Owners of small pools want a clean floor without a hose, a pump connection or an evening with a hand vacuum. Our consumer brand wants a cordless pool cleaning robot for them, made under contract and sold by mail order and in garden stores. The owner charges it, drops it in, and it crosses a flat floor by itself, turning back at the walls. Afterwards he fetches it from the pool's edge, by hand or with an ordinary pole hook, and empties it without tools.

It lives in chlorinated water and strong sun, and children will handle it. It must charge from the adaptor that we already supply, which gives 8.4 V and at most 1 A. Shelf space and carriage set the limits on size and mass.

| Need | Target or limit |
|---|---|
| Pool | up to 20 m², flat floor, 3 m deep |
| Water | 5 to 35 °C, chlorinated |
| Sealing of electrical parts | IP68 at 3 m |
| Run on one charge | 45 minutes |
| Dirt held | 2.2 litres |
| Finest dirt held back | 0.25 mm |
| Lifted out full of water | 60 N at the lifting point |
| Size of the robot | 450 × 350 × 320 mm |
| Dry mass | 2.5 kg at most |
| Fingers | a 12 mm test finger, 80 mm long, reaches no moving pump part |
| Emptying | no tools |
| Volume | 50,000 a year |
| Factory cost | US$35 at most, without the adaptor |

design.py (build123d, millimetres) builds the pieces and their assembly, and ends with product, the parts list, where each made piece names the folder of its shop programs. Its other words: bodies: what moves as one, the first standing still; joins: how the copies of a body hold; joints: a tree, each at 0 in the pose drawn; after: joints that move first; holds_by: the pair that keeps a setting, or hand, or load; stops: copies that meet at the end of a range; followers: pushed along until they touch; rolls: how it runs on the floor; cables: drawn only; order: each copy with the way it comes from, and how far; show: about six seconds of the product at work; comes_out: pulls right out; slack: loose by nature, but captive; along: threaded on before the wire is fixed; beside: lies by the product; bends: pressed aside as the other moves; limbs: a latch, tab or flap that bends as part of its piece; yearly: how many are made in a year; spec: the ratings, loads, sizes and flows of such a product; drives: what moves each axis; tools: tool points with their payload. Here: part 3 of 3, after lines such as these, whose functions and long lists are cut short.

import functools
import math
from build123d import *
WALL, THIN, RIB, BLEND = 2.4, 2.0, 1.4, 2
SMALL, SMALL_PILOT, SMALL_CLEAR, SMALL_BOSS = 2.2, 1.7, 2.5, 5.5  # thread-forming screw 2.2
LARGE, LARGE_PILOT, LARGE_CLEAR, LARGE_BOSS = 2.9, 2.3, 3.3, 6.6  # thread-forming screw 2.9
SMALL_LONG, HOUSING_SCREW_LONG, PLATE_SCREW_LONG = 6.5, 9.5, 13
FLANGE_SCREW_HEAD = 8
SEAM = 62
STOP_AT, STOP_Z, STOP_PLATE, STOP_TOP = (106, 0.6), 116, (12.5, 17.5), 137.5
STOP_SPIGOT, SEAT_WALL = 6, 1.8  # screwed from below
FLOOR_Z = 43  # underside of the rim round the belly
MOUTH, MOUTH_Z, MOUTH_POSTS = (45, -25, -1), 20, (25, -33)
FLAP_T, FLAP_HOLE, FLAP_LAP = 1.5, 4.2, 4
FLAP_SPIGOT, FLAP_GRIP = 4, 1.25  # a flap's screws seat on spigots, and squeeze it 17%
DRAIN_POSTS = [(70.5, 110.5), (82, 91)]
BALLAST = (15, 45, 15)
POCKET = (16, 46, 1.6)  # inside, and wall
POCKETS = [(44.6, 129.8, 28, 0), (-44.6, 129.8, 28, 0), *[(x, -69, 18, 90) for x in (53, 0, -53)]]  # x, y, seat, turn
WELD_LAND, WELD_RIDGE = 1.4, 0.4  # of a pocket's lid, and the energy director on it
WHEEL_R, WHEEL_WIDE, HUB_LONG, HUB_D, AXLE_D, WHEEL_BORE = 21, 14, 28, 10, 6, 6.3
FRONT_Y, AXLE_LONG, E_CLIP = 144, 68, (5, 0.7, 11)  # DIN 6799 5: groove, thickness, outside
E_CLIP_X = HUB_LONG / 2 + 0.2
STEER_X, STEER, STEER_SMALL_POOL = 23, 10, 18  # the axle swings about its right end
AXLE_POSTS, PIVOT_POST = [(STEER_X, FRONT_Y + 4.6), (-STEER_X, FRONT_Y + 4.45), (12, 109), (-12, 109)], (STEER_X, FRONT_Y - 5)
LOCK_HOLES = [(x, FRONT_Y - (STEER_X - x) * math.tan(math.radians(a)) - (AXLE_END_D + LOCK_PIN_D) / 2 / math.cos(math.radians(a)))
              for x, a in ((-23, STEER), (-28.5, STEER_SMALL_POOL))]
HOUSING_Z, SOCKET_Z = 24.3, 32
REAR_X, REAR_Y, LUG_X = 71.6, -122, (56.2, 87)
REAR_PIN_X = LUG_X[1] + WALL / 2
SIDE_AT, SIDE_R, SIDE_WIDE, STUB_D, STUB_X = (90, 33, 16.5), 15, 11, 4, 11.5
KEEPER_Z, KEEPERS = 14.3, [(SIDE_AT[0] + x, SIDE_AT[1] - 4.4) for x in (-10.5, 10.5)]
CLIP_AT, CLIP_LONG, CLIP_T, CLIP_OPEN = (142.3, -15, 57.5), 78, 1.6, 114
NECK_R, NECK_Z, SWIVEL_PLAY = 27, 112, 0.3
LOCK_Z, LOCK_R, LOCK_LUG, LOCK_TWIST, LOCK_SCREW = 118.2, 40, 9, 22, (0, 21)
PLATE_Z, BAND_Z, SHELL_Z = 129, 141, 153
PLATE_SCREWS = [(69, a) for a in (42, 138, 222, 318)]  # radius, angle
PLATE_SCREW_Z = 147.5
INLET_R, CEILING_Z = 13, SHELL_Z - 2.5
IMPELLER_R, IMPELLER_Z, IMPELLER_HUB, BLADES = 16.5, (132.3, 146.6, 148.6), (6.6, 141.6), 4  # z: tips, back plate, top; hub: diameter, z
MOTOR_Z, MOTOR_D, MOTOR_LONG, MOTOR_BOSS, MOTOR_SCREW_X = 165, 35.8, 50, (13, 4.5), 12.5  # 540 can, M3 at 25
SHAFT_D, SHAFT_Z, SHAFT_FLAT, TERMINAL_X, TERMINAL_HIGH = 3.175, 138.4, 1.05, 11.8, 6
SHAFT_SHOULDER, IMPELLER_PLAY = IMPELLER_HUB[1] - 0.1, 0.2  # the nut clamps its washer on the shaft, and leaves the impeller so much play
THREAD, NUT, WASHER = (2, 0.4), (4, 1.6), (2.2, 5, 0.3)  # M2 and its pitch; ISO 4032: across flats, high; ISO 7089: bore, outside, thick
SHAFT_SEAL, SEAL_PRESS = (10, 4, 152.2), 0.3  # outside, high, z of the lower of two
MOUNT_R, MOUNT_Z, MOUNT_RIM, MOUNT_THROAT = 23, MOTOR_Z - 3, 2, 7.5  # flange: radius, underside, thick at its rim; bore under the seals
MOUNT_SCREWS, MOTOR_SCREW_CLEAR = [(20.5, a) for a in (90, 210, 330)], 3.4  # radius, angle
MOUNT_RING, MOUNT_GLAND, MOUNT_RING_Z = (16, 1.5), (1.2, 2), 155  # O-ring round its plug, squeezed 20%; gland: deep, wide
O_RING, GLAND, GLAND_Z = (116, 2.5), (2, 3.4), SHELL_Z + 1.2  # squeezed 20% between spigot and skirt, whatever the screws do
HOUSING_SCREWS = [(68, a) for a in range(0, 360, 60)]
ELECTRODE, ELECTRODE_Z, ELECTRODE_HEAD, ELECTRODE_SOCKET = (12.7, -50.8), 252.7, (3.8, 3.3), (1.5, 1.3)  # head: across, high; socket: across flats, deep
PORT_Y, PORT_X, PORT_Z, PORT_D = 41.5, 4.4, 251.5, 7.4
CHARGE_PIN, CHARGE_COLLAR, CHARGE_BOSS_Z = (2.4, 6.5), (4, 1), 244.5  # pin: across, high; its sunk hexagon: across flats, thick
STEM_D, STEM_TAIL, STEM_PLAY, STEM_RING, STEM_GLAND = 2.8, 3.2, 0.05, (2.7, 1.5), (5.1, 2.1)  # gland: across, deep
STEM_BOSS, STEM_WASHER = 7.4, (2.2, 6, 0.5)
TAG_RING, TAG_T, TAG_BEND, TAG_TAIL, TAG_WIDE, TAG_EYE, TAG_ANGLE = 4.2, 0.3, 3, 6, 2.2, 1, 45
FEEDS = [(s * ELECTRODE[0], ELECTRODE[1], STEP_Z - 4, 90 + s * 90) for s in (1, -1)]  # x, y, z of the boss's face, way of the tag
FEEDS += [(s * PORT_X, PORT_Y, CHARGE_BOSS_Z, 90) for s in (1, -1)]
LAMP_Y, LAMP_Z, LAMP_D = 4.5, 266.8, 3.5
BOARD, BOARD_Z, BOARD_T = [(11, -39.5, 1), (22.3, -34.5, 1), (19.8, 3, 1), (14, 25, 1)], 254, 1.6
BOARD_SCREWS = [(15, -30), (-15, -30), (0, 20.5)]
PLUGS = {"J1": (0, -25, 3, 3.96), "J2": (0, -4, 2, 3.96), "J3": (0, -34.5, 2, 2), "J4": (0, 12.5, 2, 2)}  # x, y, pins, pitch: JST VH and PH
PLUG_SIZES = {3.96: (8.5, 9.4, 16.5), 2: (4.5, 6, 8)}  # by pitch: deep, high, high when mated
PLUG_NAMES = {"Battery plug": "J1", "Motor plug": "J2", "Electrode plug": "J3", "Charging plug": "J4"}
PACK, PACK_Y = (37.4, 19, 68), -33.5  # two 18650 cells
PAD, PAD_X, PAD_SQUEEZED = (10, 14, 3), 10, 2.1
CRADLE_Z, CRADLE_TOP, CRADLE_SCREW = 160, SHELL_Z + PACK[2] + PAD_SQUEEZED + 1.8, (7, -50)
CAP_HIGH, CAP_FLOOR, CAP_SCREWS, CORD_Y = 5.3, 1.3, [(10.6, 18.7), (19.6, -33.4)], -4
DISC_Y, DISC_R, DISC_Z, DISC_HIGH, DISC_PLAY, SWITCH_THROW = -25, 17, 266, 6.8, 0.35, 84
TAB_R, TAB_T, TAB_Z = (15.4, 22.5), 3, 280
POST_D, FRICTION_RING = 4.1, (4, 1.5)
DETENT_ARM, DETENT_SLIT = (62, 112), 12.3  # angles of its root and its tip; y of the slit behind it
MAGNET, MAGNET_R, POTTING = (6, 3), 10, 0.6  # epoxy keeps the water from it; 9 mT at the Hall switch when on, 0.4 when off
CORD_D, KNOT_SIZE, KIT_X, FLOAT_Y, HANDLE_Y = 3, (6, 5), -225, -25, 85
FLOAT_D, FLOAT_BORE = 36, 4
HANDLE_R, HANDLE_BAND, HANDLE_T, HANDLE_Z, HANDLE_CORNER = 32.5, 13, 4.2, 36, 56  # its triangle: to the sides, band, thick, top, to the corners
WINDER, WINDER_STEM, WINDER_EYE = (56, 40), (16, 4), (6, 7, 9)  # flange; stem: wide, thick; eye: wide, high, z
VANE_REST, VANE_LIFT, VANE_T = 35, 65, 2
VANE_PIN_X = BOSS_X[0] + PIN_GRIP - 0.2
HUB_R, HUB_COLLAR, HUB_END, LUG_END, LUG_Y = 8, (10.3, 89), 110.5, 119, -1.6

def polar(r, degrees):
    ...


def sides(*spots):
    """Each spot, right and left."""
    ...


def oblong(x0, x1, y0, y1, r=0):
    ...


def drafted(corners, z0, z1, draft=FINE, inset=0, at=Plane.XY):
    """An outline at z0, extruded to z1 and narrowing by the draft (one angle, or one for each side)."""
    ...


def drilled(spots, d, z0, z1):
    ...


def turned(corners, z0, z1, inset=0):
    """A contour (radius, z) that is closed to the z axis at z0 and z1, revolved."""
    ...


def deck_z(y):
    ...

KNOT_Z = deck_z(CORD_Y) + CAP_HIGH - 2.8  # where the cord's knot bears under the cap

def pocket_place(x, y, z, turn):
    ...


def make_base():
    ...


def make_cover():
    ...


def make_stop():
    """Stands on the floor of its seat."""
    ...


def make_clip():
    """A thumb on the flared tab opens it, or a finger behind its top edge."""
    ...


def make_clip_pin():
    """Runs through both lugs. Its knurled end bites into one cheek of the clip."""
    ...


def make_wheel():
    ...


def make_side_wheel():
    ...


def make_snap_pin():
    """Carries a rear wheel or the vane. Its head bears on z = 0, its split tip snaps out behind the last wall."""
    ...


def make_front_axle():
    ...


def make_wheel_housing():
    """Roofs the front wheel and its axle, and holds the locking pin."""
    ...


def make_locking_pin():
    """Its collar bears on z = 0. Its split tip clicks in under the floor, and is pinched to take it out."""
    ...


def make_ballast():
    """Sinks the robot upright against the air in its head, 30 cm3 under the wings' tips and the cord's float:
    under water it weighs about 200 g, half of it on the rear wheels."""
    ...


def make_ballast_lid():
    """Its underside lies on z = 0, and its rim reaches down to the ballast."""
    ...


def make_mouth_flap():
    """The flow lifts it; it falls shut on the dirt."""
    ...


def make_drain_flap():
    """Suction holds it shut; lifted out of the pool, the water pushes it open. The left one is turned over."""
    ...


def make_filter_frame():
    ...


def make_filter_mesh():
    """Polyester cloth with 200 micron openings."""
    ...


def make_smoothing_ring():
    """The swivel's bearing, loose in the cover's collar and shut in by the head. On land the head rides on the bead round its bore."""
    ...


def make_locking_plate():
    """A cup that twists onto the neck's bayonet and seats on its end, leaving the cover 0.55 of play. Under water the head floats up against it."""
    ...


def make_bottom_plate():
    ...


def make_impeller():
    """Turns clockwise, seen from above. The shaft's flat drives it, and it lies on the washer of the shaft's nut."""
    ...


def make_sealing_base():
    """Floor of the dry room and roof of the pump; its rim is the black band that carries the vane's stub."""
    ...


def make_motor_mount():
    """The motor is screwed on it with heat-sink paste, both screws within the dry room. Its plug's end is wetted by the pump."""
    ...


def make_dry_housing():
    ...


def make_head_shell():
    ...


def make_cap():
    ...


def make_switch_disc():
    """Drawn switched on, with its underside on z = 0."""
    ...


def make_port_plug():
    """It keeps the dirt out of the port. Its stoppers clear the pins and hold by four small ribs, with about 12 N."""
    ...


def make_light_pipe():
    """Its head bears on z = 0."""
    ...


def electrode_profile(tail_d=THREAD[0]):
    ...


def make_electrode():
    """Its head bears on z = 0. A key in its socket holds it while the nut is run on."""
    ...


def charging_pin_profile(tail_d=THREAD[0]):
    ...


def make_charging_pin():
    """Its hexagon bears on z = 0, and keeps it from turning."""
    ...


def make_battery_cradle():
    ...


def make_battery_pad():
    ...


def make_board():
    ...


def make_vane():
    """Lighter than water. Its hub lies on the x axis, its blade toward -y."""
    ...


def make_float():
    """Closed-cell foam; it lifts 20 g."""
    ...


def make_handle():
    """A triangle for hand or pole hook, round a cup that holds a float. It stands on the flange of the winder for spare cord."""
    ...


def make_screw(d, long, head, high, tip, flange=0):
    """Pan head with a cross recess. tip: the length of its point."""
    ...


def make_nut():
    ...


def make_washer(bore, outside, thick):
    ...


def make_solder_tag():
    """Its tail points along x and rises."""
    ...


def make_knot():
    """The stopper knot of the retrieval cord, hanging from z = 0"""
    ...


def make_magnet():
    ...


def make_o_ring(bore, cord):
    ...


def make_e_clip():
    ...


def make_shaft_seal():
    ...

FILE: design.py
def make_motor():
    """Its face lies on z = 0, the shaft points down."""
    boss, boss_high = MOTOR_BOSS
    with BuildPart() as motor:
        add(turned([(boss / 2, -boss_high, 0.5), (boss / 2, 0, 0), (MOTOR_D / 2, 0, 0.9), (MOTOR_D / 2, MOTOR_LONG - 7, 0), (MOTOR_D / 2 - 0.5, MOTOR_LONG - 7, 0),
                    (MOTOR_D / 2 - 0.5, MOTOR_LONG, 0), (boss / 2, MOTOR_LONG, 0), (boss / 2, MOTOR_LONG + 3, 0.5)], -boss_high, MOTOR_LONG + 3))
        with Locations(*[(x, y, MOTOR_LONG + TERMINAL_HIGH / 2) for x, y in sides((TERMINAL_X, 0))]):
            Box(0.4, 3.6, TERMINAL_HIGH)
        add(drilled([(0, 0)], SHAFT_D + 0.04, -boss_high, MOTOR_LONG - 4) + drilled(sides((MOTOR_SCREW_X, 0)), 3, 0, 5), mode=Mode.SUBTRACT)
    return motor.part


def make_motor_shaft():
    """A flat for the impeller, and a square shoulder for the washer of its nut."""
    tip, shoulder, r = SHAFT_Z - MOTOR_Z, SHAFT_SHOULDER - MOTOR_Z, THREAD[0] / 2
    with BuildPart() as shaft:
        add(turned([(r - 0.25, tip, 0), (r, tip + 0.25, 0), (r, shoulder, 0), (SHAFT_D / 2, shoulder, 0), (SHAFT_D / 2, MOTOR_LONG - 4.1, 0)], tip, MOTOR_LONG - 4.1))
        add(drafted(oblong(SHAFT_FLAT, 3, -3, 3), tip, shoulder + IMPELLER_Z[2] - IMPELLER_HUB[1] + IMPELLER_PLAY, 0), mode=Mode.SUBTRACT)
    return shaft.part


def make_battery():
    wide, thick, high = PACK
    with BuildPart() as battery:
        with BuildSketch():
            SlotOverall(wide, thick)
        extrude(amount=high)
        fillet(battery.edges().filter_by(Plane.XY), 1)
    return battery.part


def make_connector(pins, pitch):
    """A header with its keyed plug, hanging from z = 0."""
    deep, high, mated = PLUG_SIZES[pitch]
    wide = pitch * (pins - 1) + 3.9
    with BuildPart() as connector:
        Box(wide, deep, high, align=(Align.CENTER, Align.CENTER, Align.MAX))
        Box(wide - 1.2, deep - 1.4, mated, align=(Align.CENTER, Align.CENTER, Align.MAX))
        with Locations((0, -deep / 2, -high)):
            Box(pitch, 1.4, high, mode=Mode.SUBTRACT)
    return connector.part


def pole(name, pin):
    """Where a wire leaves a plug."""
    x, y, pins, pitch = PLUGS[name]
    return x + (pin - (pins + 1) / 2) * pitch, y, BOARD_Z - PLUG_SIZES[pitch][2]


def down(x, y, z):
    return Location((x, y, z))


def up(x, y, z):
    return Location((x, y, z), (180, 0, 0))


def under_wall(feed, drop):
    """On the stem of an electrode or a charging pin, so far under its shoulder."""
    x, y, z, way = feed
    return Location((x, y, z - STEM_PLAY - drop), way) * Rot(180, 0, 0)


def tag_end(feed):
    """Where a lead leaves its tag, and the way in which it runs there."""
    tail = under_wall(feed, STEM_WASHER[2]) * Location((TAG_BEND, 0, 0), (0, -TAG_ANGLE, 0))
    start, end = ((tail * Pos(x, 0, TAG_T / 2)).position for x in (0, TAG_TAIL))
    return tuple(end), tuple((end - start).normalized())


def outward(x, y, z):
    """Lays a piece's z axis across the robot, pointing away from the middle."""
    return Location((x, y, z), (0, 90 if x >= 0 else -90, 0))


if __name__ == "__main__":
    wheel, side_wheel, snap_pin, clip, stop = make_wheel(), make_side_wheel(), make_snap_pin(), make_clip(), make_stop()
    ballast, ballast_lid, drain_flap = make_ballast(), make_ballast_lid(), make_drain_flap()
    electrode, charging_pin, battery_pad = make_electrode(), make_charging_pin(), make_battery_pad()
    small_screw = make_screw(SMALL, SMALL_LONG, 4.2, 1.83, 1.76)
    flange_screw = make_screw(SMALL, SMALL_LONG, 4.2, 1.83, 1.76, FLANGE_SCREW_HEAD)
    housing_screw, plate_screw = (make_screw(LARGE, long, 5.5, 2.41, 2.32) for long in (HOUSING_SCREW_LONG, PLATE_SCREW_LONG))
    motor_screw, shaft_seal, stem_seal = make_screw(3, 6, 5.6, 2.4, 0.36), make_shaft_seal(), make_o_ring(*STEM_RING)
    e_clip, clip_pin, nut, washer, tag, ball = make_e_clip(), make_clip_pin(), make_nut(), make_washer(*STEM_WASHER), make_solder_tag(), make_float()
    switch_place = Location((0, DISC_Y, DISC_Z + 0.1))
    stop_places = [Rot(0, 0, a) * Location((*STOP_AT, STOP_Z)) for a in (0, 180)]

    assembly = Compound(children=[
        Location() * make_base(),  # Base-1
        *[pocket_place(*spot) * ballast for spot in POCKETS],  # Ballast
        *[pocket_place(x, y, z + BALLAST[2] + POCKET[2] + WELD_RIDGE, turn) * ballast_lid for x, y, z, turn in POCKETS],  # Ballast lid
        Location() * make_mouth_flap(),  # Mouth flap-1
        *[down(x, y, MOUTH_Z + FLAP_GRIP) * flange_screw for x, y in sides(MOUTH_POSTS)],  # Mouth screw
        Location((0, 0, FLOOR_Z - FLAP_T)) * drain_flap,  # Drain flap-1
        Location((0, 0, FLOOR_Z), (0, 180, 0)) * drain_flap,  # Drain flap-2
        *[up(x, y, FLOOR_Z - FLAP_GRIP) * flange_screw for x, y in sides(*DRAIN_POSTS)],  # Drain screw
        *[outward(x, y, SIDE_AT[2]) * side_wheel for x, y in sides(SIDE_AT[:2])],  # Side wheel
        *[up(x, y, KEEPER_Z) * flange_screw for x, y in sides(*KEEPERS)],  # Keeper screw
        *[outward(x, y, WHEEL_R) * wheel for x, y in [(0, FRONT_Y), *sides((REAR_X, REAR_Y))]],  # Wheel
        *[outward(x, y, WHEEL_R) * snap_pin for x, y in sides((REAR_PIN_X, REAR_Y))],  # Wheel pin
        outward(0, FRONT_Y, WHEEL_R) * make_front_axle(),  # Front axle-1
        *[outward(x, y, WHEEL_R) * Rot(0, 0, math.copysign(90, x)) * e_clip for x, y in sides((E_CLIP_X, FRONT_Y))],  # E-clip
        Location() * make_wheel_housing(),  # Wheel housing-1
        *[down(x, y, HOUSING_Z + THIN) * small_screw for x, y in AXLE_POSTS],  # Wheel housing screw
        down(*LOCK_HOLES[0], SOCKET_Z) * make_locking_pin(),  # Locking pin-1
        Location(CLIP_AT) * clip,  # Clip-1
        Location((-CLIP_AT[0], *CLIP_AT[1:]), 180) * clip,  # Clip-2
        *[Location((x, y, CLIP_AT[2]), (90, 0, 0)) * clip_pin for x, y in sides(CLIP_AT[:2])],  # Clip pin
        Location() * make_filter_frame(),  # Filter frame-1
        Location() * make_filter_mesh(),  # Filter mesh-1
        Location() * make_cover(),  # Cover-1
        *[place * stop for place in stop_places],  # Stop
        *[place * up(0, 0, -STOP_SPIGOT - SEAT_WALL) * small_screw for place in stop_places],  # Stop screw
        Location() * make_smoothing_ring(),  # Smoothing ring-1
        Location() * make_locking_plate(),  # Locking plate-1
        up(*LOCK_SCREW, NECK_Z - THIN) * small_screw,  # Securing screw-1
        Location() * make_bottom_plate(),  # Bottom plate-1
        *[up(*polar(*spot), PLATE_SCREW_Z) * plate_screw for spot in PLATE_SCREWS],  # Plate screw
        Location() * make_impeller(),  # Impeller-1
        up(0, 0, SHAFT_SHOULDER) * make_washer(*WASHER),  # Impeller washer-1
        up(0, 0, SHAFT_SHOULDER - WASHER[2]) * nut,  # Impeller nut-1
        Location() * make_sealing_base(),  # Sealing base-1
        Location() * make_motor_mount(),  # Motor mount-1
        down(0, 0, MOUNT_RING_Z) * make_o_ring(*MOUNT_RING),  # Mount seal-1
        *[down(*polar(*spot), MOUNT_Z + MOUNT_RIM) * small_screw for spot in MOUNT_SCREWS],  # Mount screw
        *[down(0, 0, SHAFT_SEAL[2] + k * SHAFT_SEAL[1]) * shaft_seal for k in range(2)],  # Shaft seal
        down(0, 0, MOTOR_Z) * make_motor(),  # Motor-1
        down(0, 0, MOTOR_Z) * make_motor_shaft(),  # Motor shaft-1
        *[up(x, y, MOUNT_Z) * motor_screw for x, y in sides((MOTOR_SCREW_X, 0))],  # Motor screw
        down(0, PACK_Y, SHELL_Z) * make_battery(),  # Battery-1
        *[down(x, y, SHELL_Z + PACK[2]) * battery_pad for x, y in sides((PAD_X, PACK_Y))],  # Battery pad
        Location() * make_battery_cradle(),  # Battery cradle-1
        *[down(x, y, CRADLE_Z + THIN) * small_screw for x, y in sides(CRADLE_SCREW)],  # Cradle screw
        down(0, 0, GLAND_Z + GLAND[1] / 2) * make_o_ring(*O_RING),  # Housing seal-1
        Location() * make_dry_housing(),  # Dry housing-1
        *[up(*polar(*spot), CEILING_Z) * housing_screw for spot in HOUSING_SCREWS],  # Housing screw
        *[down(x, y, ELECTRODE_Z) * electrode for x, y in sides(ELECTRODE)],  # Electrode
        *[down(x, y, PORT_Z - CHARGE_COLLAR[1]) * charging_pin for x, y in sides((PORT_X, PORT_Y))],  # Charging pin
        *[down(x, y, z + STEM_GLAND[1] / 2) * stem_seal for x, y, z, _ in FEEDS],  # Stem seal
        *[under_wall(feed, 0) * washer for feed in FEEDS],  # Stem washer
        *[under_wall(feed, STEM_WASHER[2]) * tag for feed in FEEDS],  # Solder tag
        *[under_wall(feed, STEM_WASHER[2] + TAG_T) * nut for feed in FEEDS],  # Stem nut
        down(0, LAMP_Y, LAMP_Z) * make_light_pipe(),  # Light pipe-1
        down(0, 0, BOARD_Z) * make_board(),  # Board-1
        *[up(x, y, BOARD_Z) * small_screw for x, y in BOARD_SCREWS],  # Board screw
        down(*PLUGS["J1"][:2], BOARD_Z) * make_connector(*PLUGS["J1"][2:]),  # Battery plug-1
        down(*PLUGS["J2"][:2], BOARD_Z) * make_connector(*PLUGS["J2"][2:]),  # Motor plug-1
        down(*PLUGS["J3"][:2], BOARD_Z) * make_connector(*PLUGS["J3"][2:]),  # Electrode plug-1
        down(*PLUGS["J4"][:2], BOARD_Z) * make_connector(*PLUGS["J4"][2:]),  # Charging plug-1
        Location() * make_head_shell(),  # Head shell-1
        down(0, DISC_Y, DISC_Z + FRICTION_RING[1] / 2) * make_o_ring(*FRICTION_RING),  # Friction ring-1
        switch_place * make_switch_disc(),  # Switch disc-1
        switch_place * down(*polar(MAGNET_R, 90 - SWITCH_THROW / 2), POTTING) * make_magnet(),  # Magnet-1
        Location() * make_port_plug(),  # Port plug-1
        Location() * make_cap(),  # Cap-1
        *[down(x, y, deck_z(y) + CAP_FLOOR) * small_screw for x, y in sides(*CAP_SCREWS)],  # Cap screw
        Location((0, 0, BAND_Z), (-VANE_REST, 0, 0)) * make_vane(),  # Vane-1
        outward(VANE_PIN_X, 0, BAND_Z) * snap_pin,  # Vane pin-1
        down(0, CORD_Y, KNOT_Z) * make_knot(),  # Cord knot-1
        down(KIT_X, HANDLE_Y, 0) * make_handle(),  # Handle-1
        Location((KIT_X, FLOAT_Y, FLOAT_D / 2), (90, 0, 0)) * ball,  # Float-1
        down(KIT_X, HANDLE_Y, HANDLE_Z) * ball,  # Float-2
    ])


def copies(name, count):
    return [f"{name}-{k + 1}" for k in range(count)]


def made(folder, material, finish, **more):
    return {"folder": folder, "material": material, "finish": finish, **more}


def stainless(name):
    return {"bought": name, "material": "stainless steel 316", "finish": "stainless steel"}


def tail_thread(profile):
    (d, pitch), tip = THREAD, profile[-1][1]
    return [{"male": True, "d": d, "pitch": pitch, "from": [0, 0, tip], "to": [0, 0, tip + STEM_TAIL - pitch]}]


def put(names, way, travel, **more):
    return {"put": [names] if isinstance(names, str) else names, "from": way, "travel": travel, **more}


def wire(d, colour, *points):
    """A lead in the dry room: points with the way in which it runs there."""
    return {"d": d, "finish": f"{colour} plastic", "through": [["head", list(point), list(way)] for point, way in points]}


BLACK, BLUE, WHITE = "#242426 plastic", "#5a9cf5 plastic", "#e8e8e6 plastic"
UP, DOWN, RIGHT, LEFT, AHEAD, ASTERN = [0, 0, 1], [0, 0, -1], [1, 0, 0], [-1, 0, 0], [0, 1, 0], [0, -1, 0]
SMALL_SCREW = stainless(f"TAPPING {SMALL}x{SMALL_LONG}")
FLANGE_SCREW = {**stainless(f"thread-forming screw {SMALL} x {SMALL_LONG} with washer head {FLANGE_SCREW_HEAD}"), "grams": 0.5,
                "threads": [{"male": True, "d": SMALL, "pitch": -1, "from": [0, 0, 0], "to": [0, 0, -SMALL_LONG]}]}
# A stock 540 can, with its winding and its shaft made to order
MOTOR = "brushed DC motor 540, 7.4 V 17 W, 3800 rpm and 2.3 A at 0.025 N m, stall 8 A, long stainless shaft with flat and M2 end"
STEM_PIECES = ("Stem seal", "Stem washer", "Solder tag", "Stem nut")  # in the order in which they go on
DETENT_ROOT = polar(DISC_R - 0.9, DETENT_ARM[0])
CLIP_HINGES = {"right clip": (1, "Clip-1"), "left clip": (-1, "Clip-2")}

product = {
    "name": "Cordless pool cleaning robot",
    "yearly": 50000,
    "pieces": {  # the plastics are UV-stabilised grades for pool water, named by their plain kinds
        "Base": made("base", "ABS", BLACK),
        "Cover": made("cover", "ABS", BLACK),
        "Clip": made("clip", "acetal (POM)", BLACK, flexible=True),
        "Stop": made("stop", "acetal (POM)", BLUE),
        "Wheel": made("wheel", "acetal (POM)", BLUE),
        "Side wheel": made("side_wheel", "acetal (POM)", BLUE),
        "Wheel pin": made("snap_pin", "acetal (POM)", BLUE),
        "Vane pin": made("snap_pin", "acetal (POM)", WHITE),
        "Front axle": made("front_axle", "stainless steel 316", "stainless steel"),
        "Clip pin": made("clip_pin", "stainless steel 316", "stainless steel"),
        "Wheel housing": made("wheel_housing", "ABS", BLACK),
        "Locking pin": made("locking_pin", "acetal (POM)", WHITE),
        "Ballast": made("ballast", "mild steel S235", "zinc steel"),
        "Ballast lid": made("ballast_lid", "ABS", BLACK),
        "Mouth flap": made("mouth_flap", "silicone", "#5a9cf5 rubber"),
        "Drain flap": made("drain_flap", "silicone", "#5a9cf5 rubber"),
        "Filter frame": made("filter_frame", "PP", WHITE),
        "Filter mesh": made("filter_mesh", "fabric", "#d8dadc fabric"),
        "Smoothing ring": made("smoothing_ring", "acetal (POM)", BLACK),
        "Locking plate": made("locking_plate", "acetal (POM)", BLACK),
        "Bottom plate": made("bottom_plate", "ABS", BLUE),
        "Impeller": made("impeller", "acetal (POM)", WHITE),
        "Sealing base": made("sealing_base", "ABS", BLACK),
        "Dry housing": made("dry_housing", "ABS", BLACK),
        "Head shell": made("head_shell", "ABS", BLACK),
        "Cap": made("cap", "ABS", BLUE),
        "Switch disc": made("switch_disc", "ABS", BLACK),
        "Port plug": made("port_plug", "TPE", "black rubber"),
        "Light pipe": made("light_pipe", "PC", "clear"),
        "Electrode": made("electrode", "stainless steel 316", "stainless steel", threads=tail_thread(electrode_profile())),
        "Charging pin": made("charging_pin", "brass C260", "gold", threads=tail_thread(charging_pin_profile())),
        "Battery cradle": made("battery_cradle", "ABS", BLACK),
        "Battery pad": made("battery_pad", "foam", "black foam"),
        "Board": made("board", "FR4", "green plastic"),
        "Vane": made("vane", "PP", "#e4e4e4 plastic"),
        "Motor mount": made("motor_mount", "aluminium 6061-T6", "aluminium"),
        "Handle": made("handle", "PP", BLUE),
        "Float": made("float", "foam", "#5a9cf5 foam"),
        "Cord knot": {"bought": f"braided polypropylene cord {CORD_D} mm, floating, 6 m", "material": "PP", "finish": "black fabric", "grams": 0.2},
        "Motor": {"bought": MOTOR, "material": "steel", "finish": "zinc steel", "grams": 155,
                  "threads": [{"male": False, "d": 3, "pitch": 0.5, "from": [x, y, 0], "to": [x, y, 4]} for x, y in sides((MOTOR_SCREW_X, 0))]},
        "Motor shaft": {"bought": MOTOR, "material": "stainless steel 316", "finish": "stainless steel", "grams": 4,
                        "threads": [{"male": True, "d": THREAD[0], "pitch": THREAD[1], "from": [0, 0, SHAFT_Z - MOTOR_Z], "to": [0, 0, SHAFT_SHOULDER - MOTOR_Z]}]},
        **{name: stainless(f"ISO4032 M{THREAD[0]}") for name in ("Impeller nut", "Stem nut")},  # with locking compound
        "Impeller washer": stainless(f"ISO7089 M{THREAD[0]}"),
        "Stem washer": {**stainless("wide washer {} x {} x {}".format(*STEM_WASHER)), "grams": 0.1},
        "Solder tag": {"bought": f"solder tag M{THREAD[0]}, tail bent up {TAG_ANGLE} deg", "material": "brass, tinned", "finish": "tinned", "grams": 0.06},
        # Two in a row, with waterproof grease between them: the lower keeps the grit off, the upper runs in clean grease
        "Shaft seal": {"bought": f"rotary shaft seal {SHAFT_D} x {SHAFT_SEAL[0]} x {SHAFT_SEAL[1]}, NBR, stainless spring",
                       "material": "rubber NBR", "finish": "black rubber", "grams": 0.5},
        **{name: {"bought": "ORING {}x{}".format(*size), "material": "rubber EPDM", "finish": "black rubber"}
           for name, size in (("Housing seal", O_RING), ("Mount seal", MOUNT_RING), ("Stem seal", STEM_RING), ("Friction ring", FRICTION_RING))},
        "Magnet": {"bought": "MAGNET {}x{}".format(*MAGNET)},
        "Battery": {"bought": "lithium-ion battery pack 2S 18650, 7.4 V 2000 mAh, with protection board and 100k NTC thermistor",
                    "material": "lithium-ion cells", "finish": "#2f62c8 plastic", "grams": 95},
        **{name: {"bought": f"JST {'VH 10 A latching' if PLUGS[ref][3] > 2 else 'PH 2 A'} connector, {PLUGS[ref][2]} pins, header with plug",
                  "material": "PA6", "finish": WHITE, "grams": 2 if PLUGS[ref][3] > 2 else 0.4} for name, ref in PLUG_NAMES.items()},
        **{name: SMALL_SCREW for name in ("Wheel housing screw", "Stop screw", "Securing screw", "Mount screw", "Cradle screw", "Board screw", "Cap screw")},
        **{name: FLANGE_SCREW for name in ("Mouth screw", "Drain screw", "Keeper screw")},
        "Housing screw": stainless(f"TAPPING {LARGE}x{HOUSING_SCREW_LONG}"),
        "Plate screw": stainless(f"TAPPING {LARGE}x{PLATE_SCREW_LONG}"),
        "Motor screw": stainless("ISO7045 M3x6"),  # with locking compound
        "E-clip": stainless(f"DIN6799 {E_CLIP[0]}"),
    },

    "bodies": {
        "base": ["Base-1"],
        "cover": ["Cover-1", *copies("Stop", 2), *copies("Stop screw", 2), "Smoothing ring-1"],
        "head": ["Bottom plate-1", "Locking plate-1", "Securing screw-1", *copies("Plate screw", 4), "Sealing base-1", "Motor mount-1", "Mount seal-1",
                 *copies("Mount screw", 3), *copies("Shaft seal", 2), "Motor-1", *copies("Motor screw", 2), "Battery-1", *copies("Battery pad", 2),
                 "Battery cradle-1", *copies("Cradle screw", 2), "Housing seal-1", "Dry housing-1", *copies("Housing screw", 6),
                 *copies("Electrode", 2), *copies("Charging pin", 2), *[copy for name in STEM_PIECES for copy in copies(name, len(FEEDS))],
                 "Light pipe-1", "Board-1", *copies("Board screw", 3), *[f"{name}-1" for name in PLUG_NAMES], "Head shell-1", "Friction ring-1",
                 "Port plug-1", "Cap-1", "Cord knot-1", *copies("Cap screw", 4), "Vane pin-1"],
        "impeller": ["Motor shaft-1", "Impeller-1", "Impeller washer-1", "Impeller nut-1"],
        "vane": ["Vane-1"],
        "switch": ["Switch disc-1", "Magnet-1"],
        "front axle": ["Front axle-1", *copies("E-clip", 2)],
        "front wheel": ["Wheel-1"],
        "right rear wheel": ["Wheel-2"],
        "left rear wheel": ["Wheel-3"],
        "right side wheel": ["Side wheel-1"],
        "left side wheel": ["Side wheel-2"],
        "right clip": ["Clip-1", "Clip pin-1"],
        "left clip": ["Clip-2", "Clip pin-2"],
    },
    "joins": [
        *[[lid, "Base-1", "weld"] for lid in copies("Ballast lid", len(POCKETS))],  # ultrasonic
        *[[pin, "Base-1", "snap"] for pin in copies("Wheel pin", 2)],
        *[[pin, clip, "press"] for pin, clip in zip(copies("Clip pin", 2), copies("Clip", 2))],
        ["Locking pin-1", "Base-1", "snap"],
        ["Filter frame-1", "Filter mesh-1", "overmould"],
        ["Filter mesh-1", "Base-1", "rests"],  # the cover's ribs keep it down
        *[[seal, "Motor mount-1", "press"] for seal in copies("Shaft seal", 2)],
        *[[pad, "Battery-1", "glue"] for pad in copies("Battery pad", 2)],
        ["Light pipe-1", "Dry housing-1", "glue"],
        *[[f"{name}-1", "Board-1", "solder"] for name in PLUG_NAMES],
        ["Magnet-1", "Switch disc-1", "glue"],
        ["Vane pin-1", "Sealing base-1", "snap"],
        ["Float-2", "Handle-1", "press"],
    ],
    "beside": ["Handle-1", *copies("Float", 2)],
    "joints": [
        *[{"name": name, "type": "hinge", "on": "base", "moves": name, "at": [side * CLIP_AT[0], *CLIP_AT[1:]], "axis": [0, side, 0],
           "range": [0, CLIP_OPEN], "holds_by": [copy, "Cover-1"]} for name, (side, copy) in CLIP_HINGES.items()],
        {"name": "cover", "type": "slide", "on": "base", "moves": "cover", "at": [0, 0, SEAM], "axis": UP, "range": [0, 60], "comes_out": True, "holds_by": "hand",
         "after": {name: CLIP_OPEN for name in CLIP_HINGES}},
        {"name": "swivel", "type": "hinge", "on": "cover", "moves": "head", "at": [0, 0, PLATE_Z], "axis": UP, "after": {"vane": VANE_LIFT}, "holds_by": "load"},
        {"name": "impeller", "type": "hinge", "on": "head", "moves": "impeller", "at": [0, 0, MOTOR_Z], "axis": DOWN},
        {"name": "vane", "type": "hinge", "on": "head", "moves": "vane", "at": [HUB_COLLAR[1], 0, BAND_Z], "axis": LEFT, "range": [0, VANE_LIFT],
         "holds_by": "load"},
        {"name": "switch", "type": "hinge", "on": "head", "moves": "switch", "at": [0, DISC_Y, DISC_Z], "axis": UP, "range": [0, SWITCH_THROW],
         "holds_by": ["Friction ring-1", "Switch disc-1"]},
        {"name": "steering", "type": "hinge", "on": "base", "moves": "front axle", "at": [STEER_X, FRONT_Y, WHEEL_R], "axis": UP, "range": [0, STEER],
         "holds_by": "load", "slack": True},
        {"name": "front wheel", "type": "hinge", "on": "front axle", "moves": "front wheel", "at": [0, FRONT_Y, WHEEL_R], "axis": LEFT},
        *[{"name": f"{hand} {kind} wheel", "type": "hinge", "on": "base", "moves": f"{hand} {kind} wheel", "at": [side * x, y, z], "axis": LEFT}
          for kind, (x, y, z) in (("rear", (REAR_X, REAR_Y, WHEEL_R)), ("side", SIDE_AT)) for hand, side in (("right", 1), ("left", -1))],
    ],
    "stops": [
        *[{"joint": "vane", "at": at, "between": ["Vane-1", "Sealing base-1"]} for at in (0, VANE_LIFT)],
        *[{"joint": "switch", "at": at, "between": ["Switch disc-1", "Dry housing-1"]} for at in (0, SWITCH_THROW)],
        {"joint": "steering", "at": 0, "between": ["Front axle-1", "Base-1"]},
        {"joint": "steering", "at": STEER, "between": ["Front axle-1", "Locking pin-1"]},
    ],
    "bends": [[copy, "Cover-1"] for _, copy in CLIP_HINGES.values()],
    "limbs": [{"name": "mouth flap", "of": "Mouth flap-1", "box": [[-60, MOUTH[1] - 3, MOUTH_Z - 1], [60, 10, MOUTH_Z + 3]],
               "at": [0, MOUTH[1] - 3, MOUTH_Z + FLAP_T], "axis": RIGHT, "range": [0, 55]},
              {"name": "detent", "of": "Switch disc-1", "box": [[-7, DETENT_SLIT + 0.6, -1], [DETENT_ROOT[0] - 0.5, 20, 8]],
               "at": [DETENT_ROOT[0], DISC_Y + DETENT_ROOT[1], DISC_Z], "axis": UP, "range": [0, 4]}],
    "followers": [{"joint": "detent", "between": ["Switch disc-1", "Dry housing-1"], "toward": -1}],
    # The side wheels stand 1.5 clear of a flat floor, and roll only when the robot leans
    "rolls": {"along": AHEAD, "wheels": [["front wheel", "Wheel-1"], ["right rear wheel", "Wheel-2"], ["left rear wheel", "Wheel-3"]]},
    "drives": [{"joint": "impeller", "by": ["Motor-1", "Motor shaft-1"], "rated": 0.025, "peak": 0.09, "speed": 3800 * 6}],
    "tools": [{"on": "Base-1", "at": [0, (MOUTH[1] + MOUTH[2]) / 2, MOUTH_Z], "payload_kg": 2.2}],  # the mouth, with a dirt chamber full of water
    # Supply rails, all inside the head, so that nothing crosses the swivel:
    #   VBAT  7.4 V (6 to 8.4) from the pack through J1 and a 4 A fuse: 2.3 A running, 8 A for the moment of starting; 45 minutes on a charge
    #   5 V   from the regulator U1, which pack or charger feeds, 10 mA, and 0.07 mA when off: controller U2, Hall switch U3, green lamp D2, gate of Q1
    #   CHG   8.4 V, 1 A at most, from the outside charger through the two pins, J4 and the switch Q2 with Q3, which U2 shuts only while
    #         it senses the charger and the pack is between 0 and 45 C; open, it and R13 keep the wet pins dead
    # Motor: low-side MOSFET Q1 with shunt and freewheel diode, J2, two 0.75 mm2 leads. No brake or encoder.
    #   Its 7.1 W of loss go to the pool through the mount (4.4 K/W) and the housing's walls (19 K/W): the can warms by 25 K, the mount by 10.
    # Water sensor: the two electrodes, through J3, which U2 pulses; under 20 kilohm is water, a wet hand or a film is not.
    # Thermistor: middle lead of J1, read while running and while charging.
    # Stop: the magnet leaves U3 and Q1 opens; so it does out of water, at a stall, on a hot pack and under 6 V.
    # Leads: those of pack and motor are over 200 long, those of the tags 125. All four plugs go on the board outside the housing, which
    # stands mouth up beside the sealing base; then the board is screwed in, and the slack lies in the nose and behind the cradle.
    "cables": [
        *[wire(1.9, colour, ((0.58 * x, PACK_Y + PACK[1] / 2, 219.6), AHEAD), ((x, 16, 221), AHEAD), ((x, 22.5, 214.5), DOWN), ((x, 22.5, 175), DOWN),
               ((x, 29, 168.5), AHEAD), ((x, 35.5, 175), UP), ((x, 35.5, 220), UP), ((x, 28, 227.5), ASTERN), ((x, -16, 228), ASTERN), (pole("J1", pin), UP))
          for pin, colour in ((1, "red"), (2, "white"), (3, "black")) for x in [pole("J1", pin)[0]]],
        *[wire(1.9, colour, ((side * TERMINAL_X, 0, MOTOR_Z + MOTOR_LONG + TERMINAL_HIGH), UP), ((side * TERMINAL_X, 6.5, 227.5), AHEAD),
               ((side * TERMINAL_X, 17, 227.5), AHEAD), ((side * TERMINAL_X, 23.5, 221), DOWN), ((side * TERMINAL_X, 23.5, 168), DOWN),
               ((side * 10, 31.5, 160), (side * -0.2, 0.98, 0)), ((side * 8.3, 39.5, 168), UP), ((side * 8.3, 39.5, 224), UP),
               ((side * 8, 32, 231.5), ASTERN), ((side * 2, 2.5, 231), ASTERN), (pole("J2", pin), UP))
          for pin, side, colour in ((1, -1, "red"), (2, 1, "black"))],
        *[wire(1, "yellow", tag_end(feed), ((side * 4.2, y, 232.2), DOWN), ((side * 4.2, y, 187), DOWN), ((side * 7.8, y, 183.4), (side, 0, 0)),
               ((side * 11.4, y, 187), UP), ((side * 11.4, y, 224), UP), ((side * 8, -43.5, 231), (side * -0.55, 0.83, 0)), (pole("J3", pin), UP))
          for pin, side, feed in ((1, -1, FEEDS[1]), (2, 1, FEEDS[0])) for y in [ELECTRODE[1]]],
        *[wire(1.3, colour, tag_end(feed), ((x, 50.2, 235.8), DOWN), ((x, 50.2, 199), DOWN), ((x, 46, 194.8), ASTERN), ((x, 41.8, 199), UP),
               ((x, 41.8, 232), UP), ((x, 37, 236.8), ASTERN), ((side * 1.5, 20, 238.5), ASTERN), (pole("J4", pin), UP))
          for pin, side, feed, colour in ((1, -1, FEEDS[3], "red"), (2, 1, FEEDS[2], "black")) for x in [side * PORT_X]],
        {"d": CORD_D, "finish": "black fabric", "through": [
            ["head", [0, CORD_Y, KNOT_Z], UP], ["head", [0, CORD_Y, TAB_Z + 10], UP], ["base", [-90, -45, 340], [-0.9, -0.44, 0]],
            ["base", [KIT_X, -105, 90], DOWN], ["base", [KIT_X, FLOAT_Y - FLOAT_D / 2 - 5, FLOAT_D / 2], AHEAD],
            ["base", [KIT_X, FLOAT_Y + FLOAT_D / 2 + 5, FLOAT_D / 2], AHEAD], ["base", [KIT_X, HANDLE_Y - 25, WINDER_EYE[2]], AHEAD],
            ["base", [KIT_X, HANDLE_Y + WINDER_STEM[1], WINDER_EYE[2]], AHEAD]]},
    ],
    "order": [
        {"group": "board", "steps": [{"put": ["Board-1"]}, put([f"{name}-1" for name in PLUG_NAMES], DOWN, 15)]},
        {"group": "housing", "steps": [
            {"put": ["Dry housing-1"]}, put(copies("Electrode", 2), UP, 40), put(copies("Charging pin", 2), UP, 30), put("Light pipe-1", UP, 20),
            *[put(copies(name, len(FEEDS)), DOWN, 100) for name in STEM_PIECES], put("@board", DOWN, 110), put(copies("Board screw", 3), DOWN, 115)]},
        {"group": "switch", "steps": [{"put": ["Switch disc-1"]}, put("Magnet-1", DOWN, 10)]},
        {"group": "motor", "steps": [
            {"put": ["Motor mount-1"]}, put("Shaft seal-1", UP, 20), put("Shaft seal-2", UP, 15), put("Mount seal-1", DOWN, 10),
            put(["Motor-1", "Motor shaft-1"], UP, 35), put(copies("Motor screw", 2), DOWN, 35)]},
        {"group": "head", "steps": [
            {"put": ["Sealing base-1"]}, put("@motor", UP, 30), put(copies("Mount screw", 3), UP, 70),
            put("Battery-1", UP, 70), put(copies("Battery pad", 2), UP, 10), put("Battery cradle-1", UP, 70), put(copies("Cradle screw", 2), UP, 75),
            put("Housing seal-1", UP, 80), put("@housing", UP, 80), put(copies("Housing screw", 6), DOWN, 35),
            put("Impeller-1", DOWN, 25), put("Impeller washer-1", DOWN, 20), put("Impeller nut-1", DOWN, 20),
            put("Head shell-1", UP, 125), put("Bottom plate-1", DOWN, 30), put(copies("Plate screw", 4), DOWN, 55),
            put("Friction ring-1", UP, 15), put("@switch", UP, 15), put("Port plug-1", UP, 30), put("Cord knot-1", UP, 20),
            put("Cap-1", UP, 20), put(copies("Cap screw", 4), UP, 20), put("Vane-1", RIGHT, 65), put("Vane pin-1", RIGHT, 55)]},
        {"group": "top", "steps": [
            {"put": ["Cover-1"]}, put(copies("Stop", 2), UP, 60), put(copies("Stop screw", 2), DOWN, 60), put("Smoothing ring-1", UP, 55), put("@head", UP, 60),
            put("Locking plate-1", DOWN, 65, turn={"at": [0, 0, LOCK_Z], "axis": UP, "angle": -LOCK_TWIST}), put("Securing screw-1", DOWN, 60)]},
        {"group": "front wheel", "steps": [{"put": ["Front axle-1"]}, put("Wheel-1", RIGHT, 50), put(copies("E-clip", 2), ASTERN, 30)]},
        {"group": "filter", "steps": [{"put": ["Filter mesh-1"]}, put("Filter frame-1", UP, 50)]},  # the frame is moulded on
        {"put": ["Base-1"]}, put(copies("Ballast", len(POCKETS)), UP, 50), put(copies("Ballast lid", len(POCKETS)), UP, 35),
        put("Mouth flap-1", UP, 50), put(copies("Mouth screw", 2), UP, 55), put(copies("Drain flap", 2), DOWN, 40), put(copies("Drain screw", 4), DOWN, 45),
        put(copies("Side wheel", 2), DOWN, 30), put(copies("Keeper screw", 4), DOWN, 25),
        put(["Wheel-2", "Wheel-3"], DOWN, 45), put("Wheel pin-1", RIGHT, 40), put("Wheel pin-2", LEFT, 40),
        {"put": ["@front wheel"], "path": [[0, 0, 8], [0, -8, 0], [0, 0, 60]]},
        put("Wheel housing-1", UP, 45), put(copies("Wheel housing screw", 4), UP, 50), put("Locking pin-1", UP, 50),
        put("@filter", UP, 20), put("@top", UP, 50),
        put("Clip-1", RIGHT, 15), put("Clip-2", LEFT, 15), put(copies("Clip pin", 2), ASTERN, 80),
        put("Float-1", UP, 40), put("Handle-1", UP, 40), put("Float-2", UP, 45),
    ],
    "show": [
        {"move": {"impeller": 360, "mouth flap": 40, "steering": STEER}, "seconds": 0.4},
        {"move": {"impeller": 1620, "roll": 260}, "seconds": 1.4, "steady": True},
        {"move": {"impeller": 2340, "vane": VANE_LIFT}, "seconds": 0.8},
        {"move": {"impeller": 2700, "swivel": 50}, "seconds": 0.4, "steady": True},
        {"move": {"impeller": 3600, "swivel": 180, "vane": 0}, "seconds": 1, "steady": True},
        {"move": {"impeller": 3870, "steering": 0}, "seconds": 0.3},
        {"move": {"impeller": 5130, "roll": 0}, "seconds": 1.4, "steady": True},
        {"move": {"switch": SWITCH_THROW, "mouth flap": 0}, "seconds": 0.5},
    ],
    "spec": {
        "grams": 2100,
        "volts": 7.4, "watts": 17, "ip": 68, "run_hours": 0.75,
        "loads": [{"on": "Cap-1", "newtons": 60, "way": UP, "at": [0, CORD_Y, KNOT_Z]}],  # lifted by its cord, full of water
        "flows": [  # from the mouth to the mesh, and from the mesh through the pump to the nozzle
            {"of": "water", "bar": 0.03, "in": [0, -13, 13], "out": [0, -8, 85], "open": {"mouth flap": 55}, "shut": {"mouth flap": 0}, "bore": 12},
            {"of": "water", "bar": 0.03, "in": [8, 0, 106], "out": [7.3, -84, 141], "bore": 12},
        ],
    },
}
